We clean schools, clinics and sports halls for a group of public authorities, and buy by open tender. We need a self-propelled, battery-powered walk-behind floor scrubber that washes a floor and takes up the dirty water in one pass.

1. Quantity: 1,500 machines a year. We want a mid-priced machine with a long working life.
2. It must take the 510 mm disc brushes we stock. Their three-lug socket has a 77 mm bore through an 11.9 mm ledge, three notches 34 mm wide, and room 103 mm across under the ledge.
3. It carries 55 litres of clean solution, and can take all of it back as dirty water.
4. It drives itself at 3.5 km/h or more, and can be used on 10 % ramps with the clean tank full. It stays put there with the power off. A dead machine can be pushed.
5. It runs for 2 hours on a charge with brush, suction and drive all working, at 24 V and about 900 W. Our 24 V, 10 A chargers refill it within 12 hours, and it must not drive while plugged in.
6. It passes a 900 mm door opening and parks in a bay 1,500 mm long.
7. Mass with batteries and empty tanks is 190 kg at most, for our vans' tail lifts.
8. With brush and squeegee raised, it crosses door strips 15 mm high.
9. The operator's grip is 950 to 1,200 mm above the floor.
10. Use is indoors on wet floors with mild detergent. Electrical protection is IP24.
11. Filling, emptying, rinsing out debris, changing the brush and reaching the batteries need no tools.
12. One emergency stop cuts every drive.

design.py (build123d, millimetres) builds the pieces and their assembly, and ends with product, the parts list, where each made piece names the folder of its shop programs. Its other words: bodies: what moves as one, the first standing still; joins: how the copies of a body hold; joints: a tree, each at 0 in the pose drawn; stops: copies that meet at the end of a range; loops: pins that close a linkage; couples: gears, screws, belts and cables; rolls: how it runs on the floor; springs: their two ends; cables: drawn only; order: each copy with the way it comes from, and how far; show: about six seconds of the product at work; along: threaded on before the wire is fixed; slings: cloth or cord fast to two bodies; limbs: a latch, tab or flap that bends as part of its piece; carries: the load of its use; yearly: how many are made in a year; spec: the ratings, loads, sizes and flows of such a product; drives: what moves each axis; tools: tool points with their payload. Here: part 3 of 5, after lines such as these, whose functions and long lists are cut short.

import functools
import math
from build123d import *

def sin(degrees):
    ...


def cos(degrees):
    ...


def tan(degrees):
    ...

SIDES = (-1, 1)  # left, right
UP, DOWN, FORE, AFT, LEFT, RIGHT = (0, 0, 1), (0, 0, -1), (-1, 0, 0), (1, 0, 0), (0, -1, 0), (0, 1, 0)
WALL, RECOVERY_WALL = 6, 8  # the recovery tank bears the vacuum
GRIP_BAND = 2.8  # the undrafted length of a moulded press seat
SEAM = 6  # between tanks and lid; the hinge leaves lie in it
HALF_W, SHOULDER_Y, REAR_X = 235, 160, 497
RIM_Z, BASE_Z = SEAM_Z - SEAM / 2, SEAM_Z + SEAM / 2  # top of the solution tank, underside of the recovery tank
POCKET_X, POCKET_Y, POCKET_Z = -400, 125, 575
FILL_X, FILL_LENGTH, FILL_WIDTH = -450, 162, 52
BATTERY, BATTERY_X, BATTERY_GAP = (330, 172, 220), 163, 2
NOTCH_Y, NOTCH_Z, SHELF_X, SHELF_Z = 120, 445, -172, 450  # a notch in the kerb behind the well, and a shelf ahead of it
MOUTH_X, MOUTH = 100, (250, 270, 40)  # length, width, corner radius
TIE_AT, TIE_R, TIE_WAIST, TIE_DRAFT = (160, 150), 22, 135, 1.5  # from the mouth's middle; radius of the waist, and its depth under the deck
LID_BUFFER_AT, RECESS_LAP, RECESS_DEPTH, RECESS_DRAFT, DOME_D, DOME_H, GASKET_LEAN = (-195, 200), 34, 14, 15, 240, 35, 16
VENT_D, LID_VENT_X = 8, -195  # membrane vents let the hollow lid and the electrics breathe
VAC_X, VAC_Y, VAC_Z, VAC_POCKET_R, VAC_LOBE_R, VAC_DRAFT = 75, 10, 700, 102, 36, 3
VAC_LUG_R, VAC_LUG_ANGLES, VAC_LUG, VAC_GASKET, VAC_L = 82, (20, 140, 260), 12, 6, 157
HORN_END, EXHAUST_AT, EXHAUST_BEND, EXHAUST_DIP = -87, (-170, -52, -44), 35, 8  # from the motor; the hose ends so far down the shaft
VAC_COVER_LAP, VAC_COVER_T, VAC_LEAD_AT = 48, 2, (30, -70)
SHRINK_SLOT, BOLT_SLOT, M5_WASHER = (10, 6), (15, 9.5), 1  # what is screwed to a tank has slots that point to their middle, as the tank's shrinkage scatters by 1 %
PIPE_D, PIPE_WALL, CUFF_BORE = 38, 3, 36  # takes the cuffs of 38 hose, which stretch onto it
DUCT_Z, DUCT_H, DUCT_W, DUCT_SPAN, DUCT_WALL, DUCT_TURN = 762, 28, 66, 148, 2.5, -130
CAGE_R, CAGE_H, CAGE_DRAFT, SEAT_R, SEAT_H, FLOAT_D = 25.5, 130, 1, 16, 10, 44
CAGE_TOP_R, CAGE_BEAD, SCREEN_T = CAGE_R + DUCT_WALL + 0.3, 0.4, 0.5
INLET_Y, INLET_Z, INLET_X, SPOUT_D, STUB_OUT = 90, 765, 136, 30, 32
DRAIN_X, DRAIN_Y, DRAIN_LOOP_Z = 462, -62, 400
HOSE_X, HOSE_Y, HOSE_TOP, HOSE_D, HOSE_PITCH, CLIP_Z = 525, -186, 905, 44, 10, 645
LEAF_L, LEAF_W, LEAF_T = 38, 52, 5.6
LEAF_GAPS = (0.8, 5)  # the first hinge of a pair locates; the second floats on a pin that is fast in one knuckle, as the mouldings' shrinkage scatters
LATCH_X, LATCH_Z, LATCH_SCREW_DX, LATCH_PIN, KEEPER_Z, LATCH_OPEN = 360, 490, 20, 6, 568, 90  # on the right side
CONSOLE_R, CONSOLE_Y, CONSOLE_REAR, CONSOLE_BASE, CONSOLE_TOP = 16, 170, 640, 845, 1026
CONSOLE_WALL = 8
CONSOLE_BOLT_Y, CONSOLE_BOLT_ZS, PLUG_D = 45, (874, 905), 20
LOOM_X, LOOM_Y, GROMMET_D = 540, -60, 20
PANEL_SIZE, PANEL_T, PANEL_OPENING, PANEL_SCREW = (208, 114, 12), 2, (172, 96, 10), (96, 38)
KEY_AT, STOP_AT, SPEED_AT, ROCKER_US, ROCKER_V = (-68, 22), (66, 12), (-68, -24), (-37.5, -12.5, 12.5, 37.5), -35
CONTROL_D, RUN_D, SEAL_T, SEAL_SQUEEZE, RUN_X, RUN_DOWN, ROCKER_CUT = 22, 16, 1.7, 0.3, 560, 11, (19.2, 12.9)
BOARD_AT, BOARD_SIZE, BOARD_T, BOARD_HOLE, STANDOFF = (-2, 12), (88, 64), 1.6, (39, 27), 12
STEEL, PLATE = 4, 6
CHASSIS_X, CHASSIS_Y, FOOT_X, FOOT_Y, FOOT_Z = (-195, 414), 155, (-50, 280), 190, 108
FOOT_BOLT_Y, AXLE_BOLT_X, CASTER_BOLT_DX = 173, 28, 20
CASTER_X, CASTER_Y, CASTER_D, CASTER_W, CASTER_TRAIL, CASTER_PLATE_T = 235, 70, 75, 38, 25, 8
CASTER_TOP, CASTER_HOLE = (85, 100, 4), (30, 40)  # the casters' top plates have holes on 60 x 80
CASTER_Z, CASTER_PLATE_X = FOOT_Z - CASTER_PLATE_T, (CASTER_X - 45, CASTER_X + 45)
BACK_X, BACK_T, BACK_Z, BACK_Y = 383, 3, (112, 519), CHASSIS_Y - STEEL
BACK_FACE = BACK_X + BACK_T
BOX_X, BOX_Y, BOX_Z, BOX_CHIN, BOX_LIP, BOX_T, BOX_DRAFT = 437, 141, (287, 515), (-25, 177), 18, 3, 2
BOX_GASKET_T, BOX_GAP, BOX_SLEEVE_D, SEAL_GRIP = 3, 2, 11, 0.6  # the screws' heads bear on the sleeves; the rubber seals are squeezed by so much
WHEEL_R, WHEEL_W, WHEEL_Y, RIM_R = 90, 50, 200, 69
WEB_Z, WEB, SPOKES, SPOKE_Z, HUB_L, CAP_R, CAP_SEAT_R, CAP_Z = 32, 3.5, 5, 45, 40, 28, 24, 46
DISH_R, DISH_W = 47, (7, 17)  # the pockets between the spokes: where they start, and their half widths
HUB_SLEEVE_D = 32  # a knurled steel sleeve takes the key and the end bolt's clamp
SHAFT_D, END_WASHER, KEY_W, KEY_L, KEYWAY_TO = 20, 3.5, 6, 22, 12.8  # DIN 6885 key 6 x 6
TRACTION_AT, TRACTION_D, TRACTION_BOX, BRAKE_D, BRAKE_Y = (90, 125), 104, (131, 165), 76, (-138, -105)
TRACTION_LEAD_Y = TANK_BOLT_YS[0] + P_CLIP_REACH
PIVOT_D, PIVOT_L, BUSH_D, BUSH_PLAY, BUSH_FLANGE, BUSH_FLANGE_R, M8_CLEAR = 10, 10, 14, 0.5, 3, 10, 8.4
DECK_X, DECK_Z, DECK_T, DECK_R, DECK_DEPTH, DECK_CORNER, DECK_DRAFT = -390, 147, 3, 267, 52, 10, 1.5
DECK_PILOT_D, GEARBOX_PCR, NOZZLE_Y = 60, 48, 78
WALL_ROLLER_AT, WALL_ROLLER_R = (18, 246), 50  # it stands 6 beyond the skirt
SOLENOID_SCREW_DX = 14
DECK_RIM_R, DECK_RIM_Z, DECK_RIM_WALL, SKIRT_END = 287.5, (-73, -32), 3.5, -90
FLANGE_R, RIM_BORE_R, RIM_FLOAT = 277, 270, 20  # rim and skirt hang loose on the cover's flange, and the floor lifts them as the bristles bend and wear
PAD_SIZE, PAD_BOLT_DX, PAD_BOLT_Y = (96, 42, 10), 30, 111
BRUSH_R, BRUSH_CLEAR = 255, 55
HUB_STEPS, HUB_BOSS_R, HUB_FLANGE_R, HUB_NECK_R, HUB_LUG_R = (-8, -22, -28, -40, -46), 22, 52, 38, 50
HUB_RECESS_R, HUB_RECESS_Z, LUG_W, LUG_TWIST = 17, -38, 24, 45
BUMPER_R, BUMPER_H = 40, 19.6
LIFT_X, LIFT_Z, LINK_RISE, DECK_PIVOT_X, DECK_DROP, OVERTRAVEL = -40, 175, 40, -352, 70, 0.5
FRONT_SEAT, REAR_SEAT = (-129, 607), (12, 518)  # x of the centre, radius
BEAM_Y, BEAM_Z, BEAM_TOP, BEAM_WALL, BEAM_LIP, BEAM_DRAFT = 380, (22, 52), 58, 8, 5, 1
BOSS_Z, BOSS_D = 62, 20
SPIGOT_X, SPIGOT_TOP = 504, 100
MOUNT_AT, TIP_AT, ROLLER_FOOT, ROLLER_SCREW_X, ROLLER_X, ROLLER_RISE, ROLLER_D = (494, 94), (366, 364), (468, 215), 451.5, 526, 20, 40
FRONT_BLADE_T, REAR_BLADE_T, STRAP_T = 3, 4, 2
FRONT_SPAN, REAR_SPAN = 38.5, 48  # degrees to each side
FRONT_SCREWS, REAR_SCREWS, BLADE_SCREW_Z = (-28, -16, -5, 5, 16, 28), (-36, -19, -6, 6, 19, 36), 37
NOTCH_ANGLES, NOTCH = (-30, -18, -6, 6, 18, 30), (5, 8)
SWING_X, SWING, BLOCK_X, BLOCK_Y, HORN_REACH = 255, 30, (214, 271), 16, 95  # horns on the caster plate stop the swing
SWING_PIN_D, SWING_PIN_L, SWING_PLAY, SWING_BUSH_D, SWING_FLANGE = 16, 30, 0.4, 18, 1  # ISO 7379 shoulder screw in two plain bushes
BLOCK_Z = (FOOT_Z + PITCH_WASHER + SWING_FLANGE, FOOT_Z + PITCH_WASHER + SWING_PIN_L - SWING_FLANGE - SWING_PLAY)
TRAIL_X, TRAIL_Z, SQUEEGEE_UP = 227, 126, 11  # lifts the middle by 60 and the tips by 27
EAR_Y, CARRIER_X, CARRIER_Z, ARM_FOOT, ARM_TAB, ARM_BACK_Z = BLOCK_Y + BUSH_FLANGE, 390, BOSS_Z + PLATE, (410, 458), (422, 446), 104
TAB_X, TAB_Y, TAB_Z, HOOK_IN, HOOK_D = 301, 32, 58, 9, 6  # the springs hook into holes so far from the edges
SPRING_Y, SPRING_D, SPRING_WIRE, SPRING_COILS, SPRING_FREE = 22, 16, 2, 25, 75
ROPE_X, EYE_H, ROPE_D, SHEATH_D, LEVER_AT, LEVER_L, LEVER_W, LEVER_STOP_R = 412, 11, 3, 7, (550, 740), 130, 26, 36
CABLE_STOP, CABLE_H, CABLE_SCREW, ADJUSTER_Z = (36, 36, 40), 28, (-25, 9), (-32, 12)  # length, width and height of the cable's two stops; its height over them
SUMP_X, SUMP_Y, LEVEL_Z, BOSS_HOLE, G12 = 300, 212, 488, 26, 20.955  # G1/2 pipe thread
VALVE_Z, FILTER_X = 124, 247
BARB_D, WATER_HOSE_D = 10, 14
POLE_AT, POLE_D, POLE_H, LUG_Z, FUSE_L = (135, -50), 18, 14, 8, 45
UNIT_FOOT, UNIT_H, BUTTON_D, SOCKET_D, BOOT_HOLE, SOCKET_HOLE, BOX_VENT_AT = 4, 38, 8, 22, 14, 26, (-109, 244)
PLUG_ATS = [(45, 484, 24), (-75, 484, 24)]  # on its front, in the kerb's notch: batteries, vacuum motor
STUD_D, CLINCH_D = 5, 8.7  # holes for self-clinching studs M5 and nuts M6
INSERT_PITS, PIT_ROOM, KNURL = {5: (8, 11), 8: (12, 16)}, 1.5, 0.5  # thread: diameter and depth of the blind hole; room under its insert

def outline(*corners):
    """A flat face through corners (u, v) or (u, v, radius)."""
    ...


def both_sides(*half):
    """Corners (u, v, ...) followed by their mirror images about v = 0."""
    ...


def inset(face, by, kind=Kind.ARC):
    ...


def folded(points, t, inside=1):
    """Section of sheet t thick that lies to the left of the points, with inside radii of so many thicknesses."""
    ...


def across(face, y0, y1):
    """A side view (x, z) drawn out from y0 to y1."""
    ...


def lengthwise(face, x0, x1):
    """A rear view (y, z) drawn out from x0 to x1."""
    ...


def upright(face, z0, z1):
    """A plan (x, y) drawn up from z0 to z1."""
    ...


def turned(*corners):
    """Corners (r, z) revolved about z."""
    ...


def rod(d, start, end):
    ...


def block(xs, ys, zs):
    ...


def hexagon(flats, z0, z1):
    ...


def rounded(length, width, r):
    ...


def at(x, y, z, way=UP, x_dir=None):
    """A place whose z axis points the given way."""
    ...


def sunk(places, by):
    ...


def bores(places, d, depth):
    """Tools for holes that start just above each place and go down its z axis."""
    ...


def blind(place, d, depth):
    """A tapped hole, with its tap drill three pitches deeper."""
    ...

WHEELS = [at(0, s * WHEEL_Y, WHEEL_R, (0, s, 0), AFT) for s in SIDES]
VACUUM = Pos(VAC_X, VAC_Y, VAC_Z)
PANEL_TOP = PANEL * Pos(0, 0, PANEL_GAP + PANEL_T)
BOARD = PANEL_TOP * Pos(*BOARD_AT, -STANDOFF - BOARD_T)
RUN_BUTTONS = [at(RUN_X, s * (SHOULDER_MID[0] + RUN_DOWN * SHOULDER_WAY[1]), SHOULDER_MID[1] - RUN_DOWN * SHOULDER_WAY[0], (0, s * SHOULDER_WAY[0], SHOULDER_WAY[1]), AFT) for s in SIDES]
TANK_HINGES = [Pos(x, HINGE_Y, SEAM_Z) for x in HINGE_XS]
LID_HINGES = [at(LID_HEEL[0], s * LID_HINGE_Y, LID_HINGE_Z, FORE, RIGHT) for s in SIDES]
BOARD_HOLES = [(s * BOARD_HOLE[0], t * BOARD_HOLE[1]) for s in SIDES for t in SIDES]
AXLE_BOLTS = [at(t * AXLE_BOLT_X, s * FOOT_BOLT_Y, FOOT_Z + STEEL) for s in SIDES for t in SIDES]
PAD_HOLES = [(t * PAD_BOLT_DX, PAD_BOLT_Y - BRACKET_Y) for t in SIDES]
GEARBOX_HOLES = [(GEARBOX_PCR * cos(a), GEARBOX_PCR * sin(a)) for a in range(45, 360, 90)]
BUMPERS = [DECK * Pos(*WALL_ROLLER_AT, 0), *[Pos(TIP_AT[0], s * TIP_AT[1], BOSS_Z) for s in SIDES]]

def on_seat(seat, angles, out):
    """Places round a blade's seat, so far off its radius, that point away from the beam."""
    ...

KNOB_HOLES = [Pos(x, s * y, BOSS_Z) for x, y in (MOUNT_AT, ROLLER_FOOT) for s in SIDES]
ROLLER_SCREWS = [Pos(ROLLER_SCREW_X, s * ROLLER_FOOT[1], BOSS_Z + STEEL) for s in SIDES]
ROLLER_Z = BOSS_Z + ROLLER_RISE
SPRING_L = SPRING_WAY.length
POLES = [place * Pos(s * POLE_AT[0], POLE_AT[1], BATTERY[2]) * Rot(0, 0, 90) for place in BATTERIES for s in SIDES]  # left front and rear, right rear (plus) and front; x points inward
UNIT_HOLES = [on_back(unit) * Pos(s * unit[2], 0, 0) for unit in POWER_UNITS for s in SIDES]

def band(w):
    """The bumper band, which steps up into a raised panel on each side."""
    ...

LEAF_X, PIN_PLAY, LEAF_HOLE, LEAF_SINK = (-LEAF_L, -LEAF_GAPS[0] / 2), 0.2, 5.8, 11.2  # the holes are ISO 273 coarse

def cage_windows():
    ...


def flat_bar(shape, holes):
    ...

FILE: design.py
RIM_GROOVE = (RIM_BORE_R + DECK_RIM_WALL, 283)  # radii at the floor of the skirt's groove


def make_deck_rim():
    """A channel for the skirt. Its inner wall stands loose on the cover's flange"""
    (low, top), w, (inner, outer), ledge = DECK_RIM_Z, DECK_RIM_WALL, RIM_GROOVE, DECK_T - DECK_DEPTH
    with BuildPart() as rim:
        add(turned((RIM_BORE_R - 0.1, top), (DECK_RIM_R - 1.6, top, 5), (DECK_RIM_R, low), (DECK_RIM_R - w, low), (outer, top - w - 1), (outer - 1, top - w), (inner + 1, top - w), (inner, top - w - 1),
                   (inner - 0.2, ledge), (RIM_BORE_R + 1.4, ledge), (RIM_BORE_R + 0.2, ledge + 1.2)))
    return rim.part


def make_deck_pad():
    length, width, t = PAD_SIZE
    with BuildPart() as pad:
        with BuildSketch():
            with Locations((0, -width / 2 - 2)):
                RectangleRounded(length, width + 4, 5)
            with Locations(*PAD_HOLES):
                Circle(5, mode=Mode.SUBTRACT)
        extrude(amount=t)
    return pad.part


BRACKET_PIVOTS = [at(0, 0, z - DECK_Z, RIGHT) for z in (LIFT_Z, LIFT_Z + LINK_RISE)]


def make_deck_bracket():
    half, foot, top = PAD_SIZE[0] / 2 - 4, PAD_SIZE[2], LIFT_Z + LINK_RISE - DECK_Z + 13
    with BuildPart() as bracket:
        add(lengthwise(folded([(-PAD_SIZE[1], foot), (0, foot), (0, top)], STEEL), -half, half))
        add(across(outline((-half, 0), (half, 0), (half, foot + 26, 10), (12, top, 12), (-12, top, 12), (-half, foot + 26, 10)), -50, 1), mode=Mode.INTERSECT)
        add(bores(BRACKET_PIVOTS, M8_CLEAR, STEEL + 1) + bores([at(*hole, foot + STEEL) for hole in PAD_HOLES], 9, STEEL + 1), mode=Mode.SUBTRACT)
    return bracket.part


def keyway(z0, z1):
    return block((0, KEYWAY_TO), (-KEY_W / 2, KEY_W / 2), (z0, z1))


def make_brush_hub():
    """Three lugs pass the brush's notches and turn under its ledge"""
    top, flange, neck, lug, bottom = HUB_STEPS
    bore = SHAFT_D / 2
    with BuildPart() as hub:
        add(turned((bore + 0.8, top), (HUB_BOSS_R - 0.5, top), (HUB_BOSS_R, top - 0.5), (HUB_BOSS_R, flange), (HUB_FLANGE_R, flange), (HUB_FLANGE_R, neck), (HUB_NECK_R, neck), (HUB_NECK_R, lug),
                   (HUB_LUG_R, lug), (HUB_LUG_R, bottom + 1), (HUB_LUG_R - 1, bottom), (HUB_RECESS_R, bottom), (HUB_RECESS_R, HUB_RECESS_Z), (bore, HUB_RECESS_Z), (bore, top - 0.8 * tan(31))))
        add([Rot(0, 0, a) * upright(lug_gap(), bottom, lug) for a in (0, 120, 240)] + [keyway(HUB_RECESS_Z, top)], mode=Mode.SUBTRACT)
    return hub.part


def lug_gap(stock=0):
    """What is milled away between the lugs at 0 and 120 degrees."""
    with BuildSketch() as gap:
        add(outline((LUG_W / 2 / tan(60), LUG_W / 2), (75, LUG_W / 2), (80 * cos(35), 80 * sin(35)), (80 * cos(85), 80 * sin(85)), (75 * cos(120) + LUG_W / 2 * sin(120), 75 * sin(120) - LUG_W / 2 * cos(120))))
        Circle(HUB_NECK_R + 0.2 + stock, mode=Mode.SUBTRACT)
        fillet(gap.vertices().sort_by_distance((0, 0, 0))[:2], 5.5)
    return gap.face()


def make_bumper_wheel():
    bore, half, r = PIVOT_D / 2 + 0.15, BUMPER_H / 2, BUMPER_R
    upper = [(bore + 0.1, half), (bore + 3, half), (bore + 3.3, 1.5, 1), (r - 4.4, 1.5, 1), (r - 4.2, half - 1.5), (r - 1.6, half - 1.5, 1.5), (r - 0.3, 3, 10)]
    with BuildPart() as wheel:
        add(Pos(0, 0, half) * turned((bore, 0), *upper, (r, 0), *both_sides(*upper)[len(upper):]))
    return wheel.part


# ================================================================ made pieces: main wheels; z points outward from the inner face
def make_hub_sleeve():
    """Knurled outside"""
    bore, r = SHAFT_D / 2, HUB_SLEEVE_D / 2
    with BuildPart() as sleeve:
        add(turned((bore + 0.8, 0), (r, 0), (r, HUB_L), (bore, HUB_L), (bore, 0.8 * tan(31))))
        add(keyway(-1, HUB_L + 1), mode=Mode.SUBTRACT)
    return sleeve.part


def make_wheel_hub():
    """Rim, face and boss, moulded round the sleeve. Five pockets in the face leave broad spokes, with a rib behind each."""
    floor, back, lean, inner, boss = WEB_Z + WEB, SPOKE_Z - WEB, tan(1), RIM_R - 3.7, HUB_SLEEVE_D / 2
    recess = [(CAP_SEAT_R + 0.4, CAP_Z), (CAP_SEAT_R, CAP_Z - 0.4), (CAP_SEAT_R, CAP_Z - GRIP_BAND), (CAP_SEAT_R - 0.2, floor), (boss + 3.3, floor), (boss + 3.1, HUB_L - 1), (boss, HUB_L - 1)]

    def pocket(by, low, high):
        plans = [Pos(0, 0, z) * inset(outline(*both_sides((DISH_R, DISH_W[0], 6), (RIM_R + 5, DISH_W[1]))), -by - (z - floor) * 0.3 - 1, Kind.INTERSECTION).outer_wire() for z in (low, high)]
        return Solid.make_loft(plans, ruled=True)

    cup = (pocket(3.3, WEB_Z, back + 1) & turned((0, 0), (RIM_R - 2, 0), (RIM_R - 2, WHEEL_W), (0, WHEEL_W))).solid()
    dish = (pocket(0, floor, SPOKE_Z + 1) & turned((0, floor), (inner - 0.5, floor), (inner - 0.1, SPOKE_Z + 1), (0, SPOKE_Z + 1))).solid()
    with BuildPart() as hub:
        add(turned((boss, 0), (boss + 3, 0), (boss + 3.5, WEB_Z), (CAP_SEAT_R + 3.1, WEB_Z), (CAP_SEAT_R + 3.3, back), (inner - 0.1, back), (inner + 0.5, 0), (RIM_R - WEB_Z * lean, 0), (RIM_R, WEB_Z),
                   (RIM_R - (WHEEL_W - WEB_Z) * lean, WHEEL_W), (inner + 0.3, WHEEL_W), (inner + 0.1, SPOKE_Z), (CAP_SEAT_R + 3.2, SPOKE_Z), (CAP_SEAT_R + 3, CAP_Z), *recess))
        for k in range(SPOKES):
            turn = Rot(0, 0, 360 / SPOKES * k + 90)
            add(turn * cup)
            add(turn * dish, mode=Mode.SUBTRACT)
            extrude(turn * Rot(0, 0, 180 / SPOKES) * Pos(0, 0, back) * outline(*both_sides((boss + 1, 1.2), (RIM_R - 2, 1.2))), amount=6 - back, taper=0.6)
        add(turned(*recess, (boss, CAP_Z)), mode=Mode.SUBTRACT)
    return hub.part


def make_tyre():
    lean = tan(1)
    with BuildPart() as tyre:
        add(turned((RIM_R - WEB_Z * lean, 0), (WHEEL_R - 0.6, 0, 6), (WHEEL_R, WHEEL_W / 2), (WHEEL_R - 0.6, WHEEL_W, 6), (RIM_R - (WHEEL_W - WEB_Z) * lean, WHEEL_W), (RIM_R, WEB_Z)))
    return tyre.part


def make_wheel_cap():
    """A soft plug, squeezed into the hub."""
    r = CAP_SEAT_R + 0.6
    with BuildPart() as cap:
        add(turned((0, 8.5), (13, 8.5, 60), (CAP_R - 0.3, 4, 2), (CAP_R, 0), (r, 0), (r, -GRIP_BAND), (r - 1.2, -5), (r - 2.5, -5), (r - 2.8, 2.8, 1), (12.7, 6.2, 58), (0, 6.2)))
    return cap.part


# ================================================================ made pieces: squeegee
def arc_band(seat, r0, r1, span, z0, z1):
    """A strip between two radii about a seat's centre."""
    return Pos(seat[0], 0, 0) * Rot(0, 0, -span) * Solid.revolve(Plane.XZ * outline((r0, z0), (r1, z0), (r1, z1), (r0, z1)), 2 * span, Axis.Z)


def crescent(grow, half_width, z0, z1):
    """The room between the two seats, grown by so much at z1, and drafted toward z0."""
    lean = abs(z1 - z0) * tan(BEAM_DRAFT)
    rear, front = [Pos(x, 0, 0) * turned((0, z0), (r + way * (grow[0] - lean * grow[1]), z0), (r + way * grow[0], z1), (0, z1)) for (x, r), way in ((REAR_SEAT, 1), (FRONT_SEAT, -1))]
    ends = lengthwise(outline((lean * grow[1] - half_width, z0), (half_width - lean * grow[1], z0), (half_width, z1), (-half_width, z1)), 200, 600)
    return (rear & ends).solid().cut(front).solid()


BEAM_PADS = [(x, s * y) for x, y in (MOUNT_AT, TIP_AT) for s in SIDES]


def beam_casting():
    low, high = BEAM_Z
    with BuildPart() as beam:
        add(crescent((BEAM_LIP, 1), BEAM_Y + 3, BEAM_TOP, high))
        add(crescent((0.2, 1), BEAM_Y, low, high))
        channel = crescent((-BEAM_WALL - 0.5, -2), BEAM_Y - 45, low, high)
        add(channel.fillet(1.5, channel.faces().sort_by(Axis.Z)[-1].edges()), mode=Mode.SUBTRACT)
        with BuildSketch(Plane.XY.offset(BEAM_TOP)):
            with Locations(*BEAM_PADS):
                Circle(BOSS_D / 2)
            for s in SIDES:
                SlotCenterPoint(((ROLLER_SCREW_X + ROLLER_FOOT[0]) / 2, s * ROLLER_FOOT[1]), (ROLLER_FOOT[0], s * ROLLER_FOOT[1]), BOSS_D - 4)
        extrude(amount=BOSS_Z - BEAM_TOP, taper=5)
        with Locations((SPIGOT_X, 0, 0)):  # for a 38 bore hose cuff
            add(turned((0, BEAM_TOP), (PIPE_D / 2 + 0.4, BEAM_TOP), (PIPE_D / 2 - 0.4, SPIGOT_TOP), (0, SPIGOT_TOP)))
            add(turned((0, high), (14, high), (14.8, SPIGOT_TOP), (0, SPIGOT_TOP)), mode=Mode.SUBTRACT)
    return beam.part


BEAM_THROUGH = [(KNOB_HOLES, 8, 11), (sunk(ROLLER_SCREWS, STEEL), 6, 11), (on_seat(FRONT_SEAT, FRONT_SCREWS, 0) + on_seat(REAR_SEAT, REAR_SCREWS, 0), 6, BEAM_WALL + 1)]
TIP_THREAD = 16


def make_squeegee_beam():
    with BuildPart() as beam:
        add(beam_casting())
        add([tool for places, d, depth in BEAM_THROUGH for tool in bores(places, d, depth)] + [blind(place, 8, TIP_THREAD) for place in BUMPERS[1:]], mode=Mode.SUBTRACT)
    return beam.part


# seat, distance from the seat, thickness, span, lower edge, screws
STRIPS = {"Front blade": (FRONT_SEAT, 0, FRONT_BLADE_T, FRONT_SPAN, 0, FRONT_SCREWS), "Rear blade": (REAR_SEAT, 0, REAR_BLADE_T, REAR_SPAN, 0, REAR_SCREWS),
          "Front strap": (FRONT_SEAT, FRONT_BLADE_T, STRAP_T, FRONT_SPAN - 0.3, BEAM_Z[0], FRONT_SCREWS), "Rear strap": (REAR_SEAT, REAR_BLADE_T, STRAP_T, REAR_SPAN - 1.2, BEAM_Z[0], REAR_SCREWS)}
STRIP_TOP, STRIP_HOLE = BEAM_Z[1] - 0.5, 7


def strip(name, notches=()):
    seat, out, t, span, low, screws = STRIPS[name]
    way = 1 if seat is REAR_SEAT else -1
    with BuildPart() as part:
        add(arc_band(seat, *sorted((seat[1] + way * out, seat[1] + way * (out + t))), span, low, STRIP_TOP))
        add(bores(on_seat(seat, screws, out + t), STRIP_HOLE, t + 1), mode=Mode.SUBTRACT)
        for angle in notches:  # the dirty water runs in here
            add(Pos(seat[0], 0, 0) * Rot(0, 0, angle) * block((seat[1] - 10, seat[1] + 10), (-NOTCH[0] / 2, NOTCH[0] / 2), (0, NOTCH[1])), mode=Mode.SUBTRACT)
    return part.part


def make_front_blade():
    return strip("Front blade", NOTCH_ANGLES)


def make_rear_blade():
    return strip("Rear blade")


def make_front_strap():
    return strip("Front strap")


def make_rear_strap():
    return strip("Rear strap")


def make_roller_bracket():
    rise = ROLLER_FOOT[0] + 28
    with BuildPart() as bracket:
        add(across(folded([(ROLLER_SCREW_X - 11, BOSS_Z), (rise, BOSS_Z), (rise, ROLLER_Z), (ROLLER_X + 14, ROLLER_Z)], STEEL), -14, 14))
        add(upright(outline(*both_sides((ROLLER_SCREW_X - 11, 14, 5), (ROLLER_X + 14, 14, 10))), 0, 200), mode=Mode.INTERSECT)
        for x, d in ((ROLLER_SCREW_X, 6.6), (ROLLER_FOOT[0], 9), (ROLLER_X, 8.4)):
            add(rod(d, (x, 0, 0), (x, 0, 200)), mode=Mode.SUBTRACT)
    return bracket.part


def make_squeegee_arm():
    """In side view: it reaches over the caster plate and the springs, its back runs in the back plate's arch, and a tab locates it in the carrier"""
    (toe, heel), high, low, belly = ARM_FOOT, TRAIL_Z + 14, TRAIL_Z - 14, CARRIER_Z + 10
    tab = [(ARM_TAB[0], CARRIER_Z), (ARM_TAB[0], BOSS_Z + 1), (ARM_TAB[1], BOSS_Z + 1), (ARM_TAB[1], CARRIER_Z)]
    shape = outline((TRAIL_X - 14, high, 13), (TRAIL_X - 14, low, 13), (TAB_X + 11, low, 10), (TAB_X + 38, belly, 12), (toe, belly, 6), (toe, CARRIER_Z), *tab,
                    (heel, CARRIER_Z), (heel - 4, belly + 8, 10), (toe + 20, ARM_BACK_Z, 20), (BACK_X - 12, ARM_BACK_Z, 20), (TAB_X + 16, high, 50))
    return flat_bar(shape, [((TRAIL_X, TRAIL_Z), BUSH_D)])


def make_squeegee_carrier():
    """The beam's knobs sit in slots that are open to the rear, so that it pulls free when it snags"""
    x, y = MOUNT_AT
    with BuildPart() as carrier:
        with BuildSketch(Plane.XY.offset(BOSS_Z)):
            add(outline(*both_sides((CARRIER_X, 38, 8), (x - 30, y - 30, 20), (x - 22, y + 24, 10), (x + 18, y + 24, 6), (x + 18, y + 4.5, 2), (x - 5, y + 4.5, 4.4), (x - 5, y - 4.5, 4.4),
                                    (x + 18, y - 4.5, 2), (x + 24, 27, 6), (SPIGOT_X - 27, 27, 26))))
            with Locations(*[(sum(ARM_TAB) / 2, s * (EAR_Y + PLATE / 2)) for s in SIDES]):
                Rectangle(ARM_TAB[1] - ARM_TAB[0] + 0.3, PLATE + 0.3, mode=Mode.SUBTRACT)
            with Locations(*[(CARRIER_X + HOOK_IN, s * SPRING_Y) for s in SIDES]):
                Circle(HOOK_D / 2, mode=Mode.SUBTRACT)
            with Locations((ROPE_X, 0)):
                Circle(2.5, mode=Mode.SUBTRACT)
        extrude(amount=PLATE)
    return carrier.part


def swing_block_plan():
    return outline(*both_sides((BLOCK_X[0], BLOCK_Y, 8), (BLOCK_X[1], BLOCK_Y, 3)))


def make_swing_block():
    """A cross joint: it swings on the upright pin and carries the two arms' pivots"""
    with BuildPart() as cross:
        add(upright(swing_block_plan(), *BLOCK_Z))
        add([rod(SWING_BUSH_D, (SWING_X, 0, 0), (SWING_X, 0, 200)), rod(8, (TRAIL_X, -30, TRAIL_Z), (TRAIL_X, 30, TRAIL_Z))], mode=Mode.SUBTRACT)
    return cross.part


def make_squeegee_spring():
    with BuildPart() as spring:
        with BuildSketch():
            Circle(SPRING_D / 2)
            Circle(SPRING_D / 2 - SPRING_WIRE, mode=Mode.SUBTRACT)
        extrude(amount=SPRING_L)
    return spring.part


# ================================================================ bought parts
def solid_of(added, removed=()):
    with BuildPart() as part:
        add(added)
        if removed:
            add(removed, mode=Mode.SUBTRACT)
    return part.part


def disc(d, z0, z1):
    return rod(d, (0, 0, z0), (0, 0, z1))


def cap_screw(d, length):
    head = {5: 8.5, 6: 10, 8: 13}[d]
    return solid_of([turned((0, d), (head / 2 - 0.6, d), (head / 2, d - 0.6), (head / 2, 0), (d / 2, 0), (d / 2, -length), (0, -length))], [hexagon(d * 0.8, d / 2, d)])


def wing_screw():
    wings = outline((-4, 0.5), (4, 0.5), (16.5, 9, 3), (14, 16, 3), (4, 7), (-4, 7), (-14, 16, 3), (-16.5, 9, 3))
    return solid_of([turned((0, 8), (4.5, 8), (6.5, 0), (3, 0), (3, -12), (0, -12)), across(wings, -1.2, 1.2)])


def button_screw(d, length):
    r, high = {4: (3.8, 2.2), 5: (4.75, 2.75), 6: (5.25, 3.3), 8: (7, 4.4)}[d]
    return solid_of([turned((0, high), (r * 0.5, high), (r, high * 0.3), (r, 0), (d / 2, 0), (d / 2, -length), (0, -length))], [hexagon(d * 0.6, 1, high)])


def countersunk_screw(d, length):
    return solid_of([turned((0, 0), (d * 1.12, 0), (d / 2, -d * 0.62), (d / 2, -length), (0, -length))], [hexagon(d * 0.6, -d / 2, 0)])


def board_screw():
    return solid_of([turned((0, 2.4), (1.8, 2.4), (2.8, 1), (2.8, 0), (1.5, 0), (1.5, -6), (0, -6))])


def shoulder_screw(length, d=PIVOT_D):
    r, high, core, screwed = {10: (8, 7, 4, 13), 16: (12, 11, 6, 18)}[d]
    top = length + high
    return solid_of([turned((0, top), (r - 0.6, top), (r, top - 0.6), (r, length), (d / 2, length), (d / 2, 0), (core, 0), (core, -screwed), (0, -screwed))], [hexagon(d / 2, top - 4, top)])


def nut(d, flats, high, collar=0):
    return solid_of([hexagon(flats, 0, high), disc(flats - 1, 0, high + collar)], [disc(d, 0, high + collar)])


def washer(bore, d, t):
    return solid_of([disc(d, 0, t)], [disc(bore, 0, t)])

def swing_bush():
    """Its flange lies on z = 0."""
    return solid_of([disc(SWING_BUSH_D, SWING_FLANGE - 12, 0), disc(24, 0, SWING_FLANGE)], [disc(SWING_PIN_D + 0.1, -12, SWING_FLANGE)])


def clinch_nut():
    return solid_of([disc(11, 0, 4), disc(CLINCH_D, -0.9, 0)], [disc(6, -0.9, 4)])


def tank_insert(d):
    """Its knurl melts into the boss; drawn at the hole's diameter"""
    hole, depth = INSERT_PITS[d]
    r, end = hole / 2, PIT_ROOM - depth
    return solid_of([turned((d / 2, 0), (r, 0), (r, hole / 4 + 1 - depth), (r - 1, end), (d / 2, end))])


def eye_bolt():
    return solid_of([disc(5, -PLATE, 0), disc(11, 0, 3), Solid.make_torus(6.2, 2, Plane((0, 0, EYE_H), z_dir=AFT)), disc(5, 3, 4.5)])


def grommet(t, d=GROMMET_D, bore=14):
    """For a hole of d in a wall t thick."""
    r = d / 2
    return solid_of([turned((0, 2), (r + 3, 2), (r + 3, 0), (r, 0), (r, -t), (r + 1, -t), (r, -t - 2), (0, -t - 2))], [disc(bore, -t - 2, 2)] if bore else [])


def lead_seal(leads):
    """A grommet with a tight hole for each lead."""
    return solid_of([grommet(BACK_T, GROMMET_D + 2 * SEAL_GRIP, 0)], [Pos(y, z, 0) * disc(d, -BACK_T - 2, 2) for y, z, d in leads])


def breaker_boot():
    """The button is pressed through it."""
    return solid_of([grommet(BOX_T, BOOT_HOLE + SEAL_GRIP, 0), turned((0, 0), (BUTTON_D / 2 + 2, 0), (BUTTON_D / 2 + 2, 6.5, 2), (0, 6.5))], [disc(BUTTON_D + 1, -BOX_T - 2, 5)])


def vent_plug():
    """Air passes the membrane under its cap, and water doesn't; the membrane is not drawn"""
    r = VENT_D / 2 + 0.2
    return solid_of([turned((0, 3), (6, 3, 1), (6, 0), (r, 0), (r, -5), (r - 0.7, -6), (0, -6))], [disc(3, -6, 2), rod(1, (-6, 0, 1.2), (6, 0, 1.2))])


def tie_plug():
    r = TIE_R + TIE_WAIST * tan(TIE_DRAFT)
    return solid_of([turned((0, 2.5), (r + 4.5, 2.5, 2), (r + 4.5, 0), (r, 0), (r, -20), (r - 1.5, -23), (r - 3, -23), (r - 3, 0), (0, 0))])


def cable_adjuster():
    """The rope leaves by its flared mouth, and the sheath sits in its head."""
    (head, mouth), bore = ADJUSTER_Z, ROPE_D / 2 + 0.3
    return solid_of([disc(8, head, mouth), hexagon(11, head, head + 12)], [turned((0, head), (SHEATH_D / 2 + 0.1, head), (SHEATH_D / 2 + 0.1, head + 9), (bore, head + 9), (bore, mouth - 2, 3), (3.6, mouth), (0, mouth))])


def star(z0, z1):
    with BuildPart() as grip:
        with BuildSketch(Plane.XY.offset(z0)):
            Circle(23)
            with PolarLocations(24, 5):
                Circle(10, mode=Mode.SUBTRACT)
            fillet(vertices(), 3.5)
        extrude(amount=z1 - z0)
        fillet(grip.faces().sort_by(Axis.Z)[-1].edges(), 2.5)
    return grip.part


def star_knob(stud):
    neck = 20 if stud else 15
    return solid_of([star(neck, neck + 11), disc(18, 0, neck), *[disc(8, -16, 0)] * stud], [disc(8, 0, 22)] * (not stud))


def ball_knob():
    return solid_of([Pos(0, 0, 10) * Solid.make_sphere(12.5).cut(disc(30, -20, -10)).solid(), disc(6, -PLATE, 0)])


PIN_END, PIN_L, PIN_KNURL = LEAF_L + 0.2, 80, 12  # from a hinge's middle to its pin's head and clip; lengths of the floating hinge's pin and of its knurl


def knurled_pin(knuckle, d, groove, clip):
    r, grip, head = d / 2, (d + PIN_PLAY) / 2 + 0.05, (LEAF_GAPS[0] - LEAF_GAPS[1]) / 2 - LEAF_L
    return solid_of([Pos(0, 0, head) * turned((0, -2), (clip / 2 - 0.5, -2), (clip / 2 + 0.5, 0), (grip, 0), (grip, PIN_KNURL), (r, PIN_KNURL + 1), (r, PIN_L - 1), (r - 1, PIN_L), (0, PIN_L))])


def hinge_pin(knuckle, d, groove, clip):
    r, head, end = d / 2, PIN_END, PIN_END
    return solid_of([turned((0, -head - 2), (clip / 2 - 0.5, -head - 2), (clip / 2 + 0.5, -head), (r, -head), (r, end), (groove / 2, end), (groove / 2, end + 0.75), (r, end + 0.75), (r, end + 2.2), (r - 0.6, end + 2.8), (0, end + 2.8))])


def e_clip(knuckle, d, groove, clip):
    return solid_of([disc(clip, 0, 0.7)], [disc(groove, 0, 0.7), block((0, clip), (-groove * 0.43, groove * 0.43), (0, 0.7))])


def key_seat():
    """A parallel key as it lies in a shaft along z."""
    return lengthwise(rounded(KEY_W, KEY_L, KEY_W / 2 - 0.01), SHAFT_D / 2 - 3.5, SHAFT_D / 2 + 2.5)


def keyed_shaft(start, shoulder, end, key_z):
    """A motor's output along z, tapped M8 in its end."""
    way = 1 if end > start else -1
    return solid_of([disc(SHAFT_D - 0.04, start, end), disc(26, shoulder - 5 * way, shoulder)], [Pos(0, 0, key_z) * key_seat(), disc(8, end - 18 * way, end)])


def transaxle():
    x, z = TRACTION_AT
    with BuildPart() as case:
        with BuildSketch(Plane.XZ.offset(-108)):
            with Locations((0, WHEEL_R)):
                Circle(58)
            with Locations((x, z)):
                Circle(48)
            make_hull()
        extrude(amount=58)
        add([rod(36, (0, 6 - WHEEL_Y, WHEEL_R), (0, WHEEL_Y - 6, WHEEL_R)), rod(TRACTION_D, (x, BRAKE_Y[1], z), (x, 50, z)),
             Pos(TRACTION_BOX[0], TRACTION_LEAD_Y, TRACTION_BOX[1]) * block((-11, 11), (-20, 20), (-25, 0)), *[block((-38, 38), (s * FOOT_BOLT_Y - 14, s * FOOT_BOLT_Y + 14), (WHEEL_R, FOOT_Z)) for s in SIDES]])
        add([wheel * disc(SHAFT_D, -40.1, 0) for wheel in WHEELS] + bores(sunk(AXLE_BOLTS, STEEL), 8, 15), mode=Mode.SUBTRACT)
    return case.part


def transaxle_brake():
    """On the motor's free end. Springs apply it whenever its coil is dead; the lever under it frees it, to push a dead machine."""
    (x, z), (outer, inner) = TRACTION_AT, BRAKE_Y
    return solid_of([rod(BRAKE_D, (x, outer, z), (x, inner, z)), block((x - 6, x + 6), (outer + 4, outer + 8), (z - BRAKE_D / 2 - 25, z))])


def gearmotor():
    with BuildPart() as case:
        with BuildSketch():
            Circle(60)
            with Locations((55, 0)):
                Circle(57)
            make_hull()
        extrude(amount=55)
        add([disc(DECK_PILOT_D - 0.2, -DECK_T, 0), Pos(55, 0, 0) * turned((0, 55), (54, 55), (54, 240), (56, 240), (56, 265, 10), (0, 265)), rod(22, (100, 20, 72), (120, 20, 72))])
        add([disc(SHAFT_D, -DECK_T, 40.1), *[rod(8, (*hole, 0), (*hole, 16)) for hole in GEARBOX_HOLES]], mode=Mode.SUBTRACT)
    return case.part


def disc_brush():
    """A disc with a three-lug socket and a water gutter, over rings of bristles."""
    top, back, tips = HUB_STEPS[2], -52, BRUSH_CLEAR - DECK_Z
    ledge, room = HUB_STEPS[3] + 0.1, HUB_LUG_R + 1.5
    plate = turned((HUB_NECK_R + 0.6, top), (58, top), (62, -42), (94, -42), (98, -34), (BRUSH_R - 12, -38), (BRUSH_R - 10, back), (room, back), (room, ledge), (HUB_NECK_R + 0.6, ledge))
    rings = [turned((r - 5, back), (r + 5, back), (r + 7 + (r - 100) / 23, tips), (r - 7 + (r - 100) / 23, tips)) for r in range(104, BRUSH_R - 10, 23)]
    half = LUG_W / 2 + 0.1
    stops = [Rot(0, 0, a) * block((HUB_NECK_R + 2, room + 2), (half, half + 8), (back, ledge)) for a in (0, 120, 240)]
    notches = [Rot(0, 0, a - LUG_TWIST) * block((0, room), (-half - 5, half + 5), (back, 0)) for a in (0, 120, 240)]
    return solid_of([plate, *rings, *stops], [*notches, *[Rot(0, 0, a) * rod(14, (NOZZLE_Y, 0, 0), (NOZZLE_Y, 0, back)) for a in range(0, 360, 45)]])


def splash_skirt():
    """Its rubber back is squeezed by half a millimetre on each side in the rim's groove; below that it clears the cover's flange."""
    (inner, outer), top, below, ledge = RIM_GROOVE, DECK_RIM_Z[1] - DECK_RIM_WALL - 2, DECK_RIM_Z[0] - 0.1, DECK_T - DECK_DEPTH + 2
    return solid_of([turned((inner + 0.5, top), (outer - 0.5, top), (outer + 0.6, top - 3), (DECK_RIM_R - DECK_RIM_WALL + 0.5, below), (DECK_RIM_R, below), (DECK_RIM_R + 2.5, SKIRT_END), (outer, SKIRT_END),
                            (FLANGE_R + 2, -60), (FLANGE_R + 2, ledge), (inner - 0.7, ledge), (inner - 0.5, top - 3))])


CASTER_AXLE = (CASTER_TRAIL, 0, CASTER_D / 2 - CASTER_Z)


def caster_top():
    length, width, t = CASTER_TOP
    return solid_of([upright(rounded(length, width, 8), -t, 0), disc(56, -12, -t), disc(12, -16.2, -12), disc(22, -19, -16.2)],
                    [Pos(s * CASTER_HOLE[0], u * CASTER_HOLE[1], 0) * disc(9, -t, 0) for s in SIDES for u in SIDES])


def caster_fork():
    (x, _, z), inner = CASTER_AXLE, CASTER_W / 2 + 1
    cheeks = across(outline((-28, -12.1), (30, -12.1), (x + 14, z - 13, 11), (x - 14, z - 13, 11)), -inner - STEEL, inner + STEEL)
    return solid_of([solid_of([cheeks], [block((-40, 60), (-inner, inner), (-100, -16)), disc(12.2, -17, -10)]), rod(10, (x, -inner - 6, z), (x, inner + 6, z))])


def roller(d, width, bore):
    return solid_of([Rot(90, 0, 0) * turned((bore / 2, -width / 2), (d / 2, -width / 2, width / 4), (d / 2, width / 2, width / 4), (bore / 2, width / 2))])


def wall_roller():
    bore, r = PIVOT_D / 2 + 0.15, WALL_ROLLER_R
    return solid_of([turned((bore, 0), (bore + 4, 0), (bore + 5, 1.5), (r, 1.5, 6), (r, BUMPER_H - 1.5, 6), (bore + 5, BUMPER_H - 1.5), (bore + 4, BUMPER_H), (bore, BUMPER_H))])


def roller_fork():
    z = ROLLER_D / 2
    fork = solid_of([across(outline((-13, 47), (13, 47), (8, z - 8, 7), (-8, z - 8, 7)), -11, 11)], [block((-20, 20), (-8.5, 8.5), (0, 43))])
    return solid_of([fork, rod(6, (0, -12, z), (0, 12, z)), disc(8, 47, ROLLER_Z + STEEL + 16)])


def battery():
    length, width, height = BATTERY
    posts = [Pos(s * POLE_AT[0], POLE_AT[1], height) for s in SIDES]
    return solid_of([upright(rounded(length, width, 6), 0, height), *[post * disc(POLE_D, 0, POLE_H) for post in posts]], [post * disc(8, 0, POLE_H) for post in posts])


def terminal_boot():
    """It stretches over post, lug and bolt; the cable leaves along x."""
    return solid_of([turned((0, POLE_H + 11), (POLE_D / 2 + 3, POLE_H + 11, 4), (POLE_D / 2 + 3, 0), (0, 0)), rod(12, (0, 0, LUG_Z), (30, 0, LUG_Z))],
                    [disc(POLE_D - 0.6, 0, POLE_H + 8.5), rod(7.2, (0, 0, LUG_Z), (30, 0, LUG_Z))])


def terminal_fuse():
    return solid_of([block((-11, FUSE_L), (-11, 11), (POLE_H, POLE_H + 18)), disc(8, POLE_H - 12, POLE_H)])


def shrink_slot(z0, z1):
    return upright(rounded(*SHRINK_SLOT, SHRINK_SLOT[1] / 2 - 0.01), z0, z1)


def vacuum_motor():
    """The wet air leaves by the horn. The motor's own fan draws dry air in at its end, and blows it out of the slots behind the fan case."""
    top, (_, y, z), turns = -VAC_GASKET, EXHAUST_AT, [Rot(0, 0, a) for a in VAC_LUG_ANGLES]
    lugs = [turn * upright(outline(*both_sides((69, 8), (VAC_LUG_R + 8, 8, 7))), -VAC_LUG, 0) for turn in turns]
    case = turned((0, top), (72.5, top, 6), (72.5, -74, 6), (42, -74), (42, -VAC_L, 2), (0, -VAC_L))
    wet = [turned((0, 0), (20, 0), (20, top - 3), (68.5, top - 3), (68.5, -68), (5, -68), (5, -100), (0, -100)), rod(PIPE_D - 2 * PIPE_WALL, (HORN_END, y, z), (-5, y, z))]
    dry = [turned((16, -80), (28, -80), (28, -VAC_L), (16, -VAC_L)), *[Rot(0, 0, a) * block((20, 45), (-9, 9), (-94, -80)) for a in range(0, 360, 60)]]
    leads = block((VAC_LEAD_AT[0] - 6, VAC_LEAD_AT[0] + 6), (-52, -24), (-112, -96))
    return solid_of([case, rod(PIPE_D, (HORN_END, y, z), (-5, y, z)), *lugs, leads], [*wet, *dry, *[turn * Pos(VAC_LUG_R, 0, 0) * shrink_slot(-VAC_LUG, 0) for turn in turns]])


def exhaust_hose():
    """A moulded elbow from the vacuum motor's horn down into the solution tank's shaft."""
    (x, y, z), r = EXHAUST_AT, EXHAUST_BEND
    bend = Solid.revolve(at(x + r, y, z, FORE) * Face(Wire.make_circle(HOSE_D / 2), [Wire.make_circle(PIPE_D / 2)]), 90, Axis((x + r, y, z - r), LEFT))
    return solid_of([at(HORN_END, y, z, AFT) * washer(CUFF_BORE, HOSE_D, 20), at(HORN_END, y, z, FORE) * washer(PIPE_D, HOSE_D, HORN_END - x - r), bend,
                     at(x, y, z - r, DOWN) * washer(PIPE_D, HOSE_D, VAC_Z + z - r - SHELF_Z + EXHAUST_DIP)])


def float_screen():
    """A sock of fine mesh on the cage; the mesh that spans the windows is not drawn"""
    top, low = [CAGE_TOP_R - 0.03 - depth * tan(CAGE_DRAFT) for depth in (7, CAGE_H)]
    return solid_of([turned((top, -7), (top + SCREEN_T, -7), (low + SCREEN_T, -CAGE_H - SCREEN_T), (0, -CAGE_H - SCREEN_T), (0, -CAGE_H), (low, -CAGE_H))], cage_windows())


def pipe_plug():
    r = PIPE_D / 2 - PIPE_WALL + 0.04
    return solid_of([turned((0, -3), (PIPE_D / 2 - 0.5, -3), (PIPE_D / 2 - 0.5, 0), (r, 0), (r, 8), (r - 1, 10), (r - 2, 10), (r - 2, 0), (0, 0))])


def vacuum_fan():
    return solid_of([disc(9.9, -99.9, -46), disc(126, -48, -46), *[Rot(0, 0, a) * block((22, 62), (6, 7.5), (-46, -16)) for a in range(0, 360, 40)]])


def lid_gasket():
    """A push-on edge seal. Its soft lip stands 28 high when free, 8 more than its room under the lid, and is drawn nearly as the lid lays it down; it leans outward, so that the vacuum presses it on."""
    length, width, r = MOUTH

    def band(*levels):
        """Each level is its z, and how far its outer and its inner edge lie outside the mouth."""
        outside, inside = [Solid.make_loft([Pos(0, 0, level[0]) * rounded(length + 2 * level[k], width + 2 * level[k], r + level[k]).outer_wire() for level in levels], ruled=True) for k in (1, 2)]
        return outside.cut(inside)

    return solid_of([band((0, 9, -2), (3, 9, -2)), band((3, 3, -2), (SEAM + RECESS_DEPTH + 1.3, GASKET_LEAN + 1, GASKET_LEAN - 1)),
                     band((-RECOVERY_WALL, 0, -2), (0, 0, -2)), band((-RECOVERY_WALL - 2, 6, -2), (-RECOVERY_WALL, 6, -2))])


def latch_plate(half_height, *raised):
    """Its y axis points up, and its z axis stands off the wall."""
    return solid_of([upright(rounded(2 * LATCH_SCREW_DX + 16, 2 * half_height, 4), 0, 2), *raised], [Pos(s * LATCH_SCREW_DX, 0, 0) * shrink_slot(0, 2) for s in SIDES])


def tank_latch():
    return latch_plate(12, *[block((s * 10 - 1, s * 10 + 1), (-8, 8), (0, 11)) for s in SIDES], rod(4, (-10, 0, LATCH_PIN), (10, 0, LATCH_PIN)))


def latch_keeper():
    return latch_plate(8, block((-9, 9), (-3, 3), (0, 12)))


def latch_lever():
    """Its hook bears outside its pin, so that a pull draws it shut; the toggle link is not drawn"""
    hook, foot = KEEPER_Z - LATCH_Z + 3.2, LATCH_PIN - 3.7
    side = outline((-3.7, foot, 3.6), (3.7, foot, 3), (8, 12.5), (hook, 12.5), (hook, 7), (hook + 3, 7), (hook + 3, 12.5), (hook + 12, 18), (hook + 11, 20), (hook + 1, 15), (2 - LATCH_PIN, 15))
    return solid_of([lengthwise(side, -8.8, 8.8)], [rod(4.1, (-10, 0, LATCH_PIN), (10, 0, LATCH_PIN))])


def drain_hose():
    """Ribbed hose with a cuff at each end, as it hangs."""
    r, bore = HOSE_D / 2, PIPE_D / 2

    def ribbed(top, cuff):
        crests = range(DRAIN_LOOP_Z + 2, top - cuff - HOSE_PITCH, HOSE_PITCH)
        ribs = [p for z in crests for p in ((r - 1.8, z), (r, z + 2), (r, z + 5), (r - 1.8, z + 7))]
        return turned((bore, DRAIN_LOOP_Z), (r - 1.8, DRAIN_LOOP_Z), *ribs, (r - 1.8, top - cuff), (r, top - cuff), (r, top), (CUFF_BORE / 2, top), (CUFF_BORE / 2, top - 30), (bore, top - 31))

    span = Vector(HOSE_X - DRAIN_X, HOSE_Y - DRAIN_Y, 0)
    section = Pos(0, 0, DRAIN_LOOP_Z) * Face(Wire.make_circle(r - 1.8), [Wire.make_circle(bore)])
    loop = Solid.revolve(section, 180, Axis((span.length / 2, 0, DRAIN_LOOP_Z), LEFT))
    hose = solid_of([ribbed(int(BASE_Z) - 3, 32), loop, Pos(span.length, 0, 0) * ribbed(HOSE_TOP, 85)])
    return at(DRAIN_X, DRAIN_Y, 0, UP, span) * hose


def drain_plug():
    return solid_of([turned((0, -22), (PIPE_D / 2, -22), (PIPE_D / 2, 0), (23, 0), (23, 8, 3), (8, 10), (8, 22, 4), (0, 22))])


def worm_clip():
    r = HOSE_D / 2
    return solid_of([disc(HOSE_D + 1.4, -4.5, 4.5), rod(9, (r + 4.9, -10, 0), (r + 4.9, 10, 0)), Pos(r + 4.9, 10, 0) * Rot(-90, 0, 0) * hexagon(7, 0, 5)], [disc(HOSE_D, -5, 5)])


def blanking_plug():
    """Its barb snaps behind the wall."""
    r, t = PLUG_D / 2 - 0.1, CONSOLE_WALL
    return solid_of([turned((0, 2), (12, 1.5), (12, 0), (r, 0), (r, -t - 0.4), (r + 0.6, -t - 0.6), (r - 0.4, -t - 3), (r - 1.2, -t - 3), (r - 1.2, 0), (0, 0))])


def hose_clip():
    """Its z axis stands off the wall; its lips flare, to lead the hose in."""
    centre = HOSE_X - REAR_X
    lips = [lengthwise(outline(*[(s * y, centre + z) for y, z in ((17, 15), (20, 15), (26, 27), (23, 29), (17, 19))]), -10, 10) for s in SIDES]
    return solid_of([block((-10, 10), (-14, 14), (0, 12)), rod(HOSE_D + 8, (-10, 0, centre), (10, 0, centre)), *lips],
                    [rod(HOSE_D, (-10, 0, centre), (10, 0, centre)), block((-10, 10), (-17, 17), (centre, 70)), disc(5.5, 0, 2), disc(11, 2, centre)])


def p_clip(bore, screw, reach, t):
    """The cable runs along x, so far beside the screw."""
    half, z = screw + 1, bore / 2 + 2.01
    return solid_of([block((-half, half), (-half, reach), (0, t)), rod(bore + 4, (-half, reach, z), (half, reach, z))], [rod(bore, (-half, reach, z), (half, reach, z)), disc(screw + 0.5, 0, t)])


def elbow_cuff():
    r = 30
    bend = Solid.revolve(Face(Wire.make_circle(23), [Wire.make_circle(PIPE_D / 2)]), 90, Axis((r, 0, 0), RIGHT))
    return solid_of([washer(CUFF_BORE, 46, 28).moved(Pos(0, 0, -28)), bend, at(r, 0, r, AFT) * washer(PIPE_D, 46, 20)])


def water_boss():
    return solid_of([disc(36, 0, 8), disc(BOSS_HOLE, -WALL, 0)], [disc(G12, -WALL, 8)])


def hose_elbow():
    return solid_of([disc(G12, -3, 8), disc(24, 8, 30), rod(BARB_D, (0, 0, 20), (38, 0, 20))], [disc(12, -3, 25), rod(7.5, (0, 0, 20), (38, 0, 20))])


def along_y(d, y0, y1):
    return rod(d, (0, y0, 0), (0, y1, 0))


def hand_valve():
    """An angle valve: the water comes down its y axis and leaves along -z, opposite the handle."""
    return solid_of([disc(28, -25, 12), along_y(26, 0, 18), along_y(G12, 18, 29), disc(G12, -36, -25), block((-9, 9), (-9, 9), (12, 18)), block((4, 9), (4, 9), (18, 23)), block((-9, -4), (-9, -4), (18, 23))],
                    [along_y(7.5, 0, 29), disc(7.5, -36, 0), disc(16.1, -8, 8), disc(7.1, 0, 18)])


def valve_handle():
    return solid_of([disc(16, -7.9, 7.9), disc(7, 0, 19), block((-4, 4), (-16, 16), (18.2, 30))], [along_y(7.5, 0, 9), disc(8, -9, 4.5)])


def water_filter():
    return solid_of([rod(28, (0, 0, 0), (28, 0, 0)), turned((0, 16), (20, 16, 3), (20, -15), (0, -15)), rod(BARB_D, (-46, 0, 0), (0, 0, 0))],
                    [rod(G12, (15, 0, 0), (28, 0, 0)), rod(7.5, (-46, 0, 0), (28, 0, 0)), disc(22, -15, 6)])


def filter_bowl():
    return solid_of([turned((18, -15), (17, -45, 8), (0, -45), (0, -42.5), (14.5, -42.5, 5.5), (15.5, -15))])


def solenoid_valve():
    """It stands on the deck, and its outlet drips through the cover into the brush's gutter."""
    return solid_of([block((-20, 20), (-14, 14), (0, 26)), block((-15, 15), (-14, 14), (26, 66)), disc(12, -16, 0), rod(BARB_D, (0, 0, 18), (46, 0, 18))],
                    [disc(7.5, -16, 22), rod(7.5, (0, 0, 18), (46, 0, 18)), *[Pos(s * SOLENOID_SCREW_DX, 0, 0) * disc(4, 0, 10.5) for s in SIDES]])


def power_unit(unit, width, kind, snout=0, proud=4):
    """A case on a foot with two holes, with its terminals on top; a socket's snout or a breaker's button stands so proud of the cover."""
    half = unit[2]
    return solid_of([upright(rounded(2 * half + 14, min(width, 24), 4), 0, UNIT_FOOT), upright(rounded(2 * half - 16, width, 3), 0, UNIT_H - 5),
                     *[rod(7, (*p, UNIT_H - 5), (*p, UNIT_H)) for p in TERMINALS[kind]], *[disc(d, UNIT_H - 5, BOX_X - BACK_FACE + proud) for d in [snout] if d]],
                    [rod(6.6 if unit in PLUG_ATS else 5.5, (s * half, 0, 0), (s * half, 0, UNIT_FOOT)) for s in SIDES])


def panel_part(d, t, behind, ahead):
    """A control that is clamped in a hole of d in a panel t thick: its body behind, and its profile (r, z) ahead."""
    return solid_of([turned((0, -t - behind), (d / 2, -t - behind), (d / 2, 0), *ahead, (0, ahead[-1][1]))])


def key_switch():
    return solid_of([panel_part(CONTROL_D, PANEL_T, CONTROL_L, [(14, 0), (13, 4)]), across(outline((-4, 4), (4, 4), (4, 9), (11, 12, 3), (11, 28, 6), (-11, 28, 6), (-11, 12, 3), (-4, 9)), -1.2, 1.2)])


def rocker():
    return solid_of([block((-9.5, 9.5), (-6.35, 6.35), (-11, 0)), block((-3.9, 3.9), (-2.4, 2.4), (-17, -11)), block((-10.5, 10.5), (-7.5, 7.5), (0, 2)), across(outline((-8.3, 2), (8.3, 2), (8.3, 5), (-8.3, 3)), -5, 5)])


# Terminals on the power units, in their places' x and y; all end UNIT_H off the back plate.
CONTROL_L, RUN_L, LOOM_PLUG = 34, 14, 18
TERMINALS = {"contactor": [(-18, 12), (18, -12), (-18, -14)],  # in, out, coil
             "fuse": [(14, 0), (-14, 6), (-14, -6)],  # in, charge, control
             "plug": [(-8, -14), (8, -14)],  # minus, plus
             "controller": [(40, -22), (-40, 22), (-28, -12), (-40, -22), (-16, -2), (-42, 4)],  # plus, minus, motor, motor, brake, signals
             "relay": [(6, 7), (6, -7), (-6, 0)],  # contact, contact, coil
             "breaker": [(12, 0), (-12, 0)],  # in, out
             "charge": [(18, 7), (18, -7), (-18, 7), (-18, -7)],  # plus, minus, and the contact that the charger's plug opens
             "busbar": [(x, 0) for x in range(-24, 25, 12)], "socket": [(x, 0) for x in (-23, -15, 15, 23)]}


# ================================================================ assembly
CLIP = at(REAR_X, HOSE_Y, CLIP_Z, AFT, UP)
HINGE_PINS = [hinge * Rot(0, 90, 0) for hinge in TANK_HINGES + LID_HINGES]
HINGE_CLIPS = [pin * Pos(0, 0, PIN_END + 0.02) * Rot(0, 0, 90) for pin in HINGE_PINS[::2]]
HAND_VALVE, FILTER = at(SUMP_X, -SUMP_Y, VALVE_Z, AFT, RIGHT), Pos(FILTER_X, -SUMP_Y, VALVE_Z)
UNIT_STUDS, UNIT_NUTS = sunk(UNIT_HOLES, BACK_T), sunk(UNIT_HOLES, -UNIT_FOOT)
SWING_NUT = at(SWING_X, 0, CASTER_Z, DOWN)
COVER_GROMMET = at(VAC_X + VAC_LEAD_AT[0], VAC_Y + VAC_LEAD_AT[1], BASE_Z - VAC_COVER_T, DOWN)
LOOM_GROMMET = at(LOOM_X, LOOM_Y, CONSOLE_BASE, DOWN)
BOARD_SCREWS = [BOARD * at(*hole, 0, DOWN) for hole in BOARD_HOLES]
STANDOFFS = [PANEL_TOP * at(BOARD_AT[0] + u, BOARD_AT[1] + v, 0, DOWN) for u, v in BOARD_HOLES]
ROCKERS = [PANEL_TOP * Pos(u, ROCKER_V, 0) for u in ROCKER_US]
PANEL_PARTS = [PANEL_TOP * Pos(*point, 0) for point in (KEY_AT, STOP_AT, SPEED_AT)]
CONTROL_NUTS = [place * at(0, 0, -PANEL_T, DOWN) for place in PANEL_PARTS]
RUN_SEALS = [place * at(0, 0, -CONSOLE_WALL, DOWN) for place in RUN_BUTTONS]
RUN_NUTS = sunk(RUN_SEALS, -SEAL_T)
FLOAT_Z = DUCT_Z - CAGE_H + DUCT_WALL + FLOAT_D / 2
FLOAT_RISE = DUCT_Z - SEAT_H - math.sqrt((FLOAT_D / 2) ** 2 - SEAT_R ** 2) - FLOAT_Z
FILL = Pos(FILL_X, 0, POCKET_Z)
INLET = at(INLET_X, INLET_Y, INLET_Z, AFT, UP)
WORM_CLIPS = [Pos(DRAIN_X, DRAIN_Y, BASE_Z - STUB_OUT / 2 - 3), VACUUM * at(HORN_END + 10, *EXHAUST_AT[1:], AFT, DOWN)]
BOOTS = [POLES[k] for k in (0, 1, 3)]
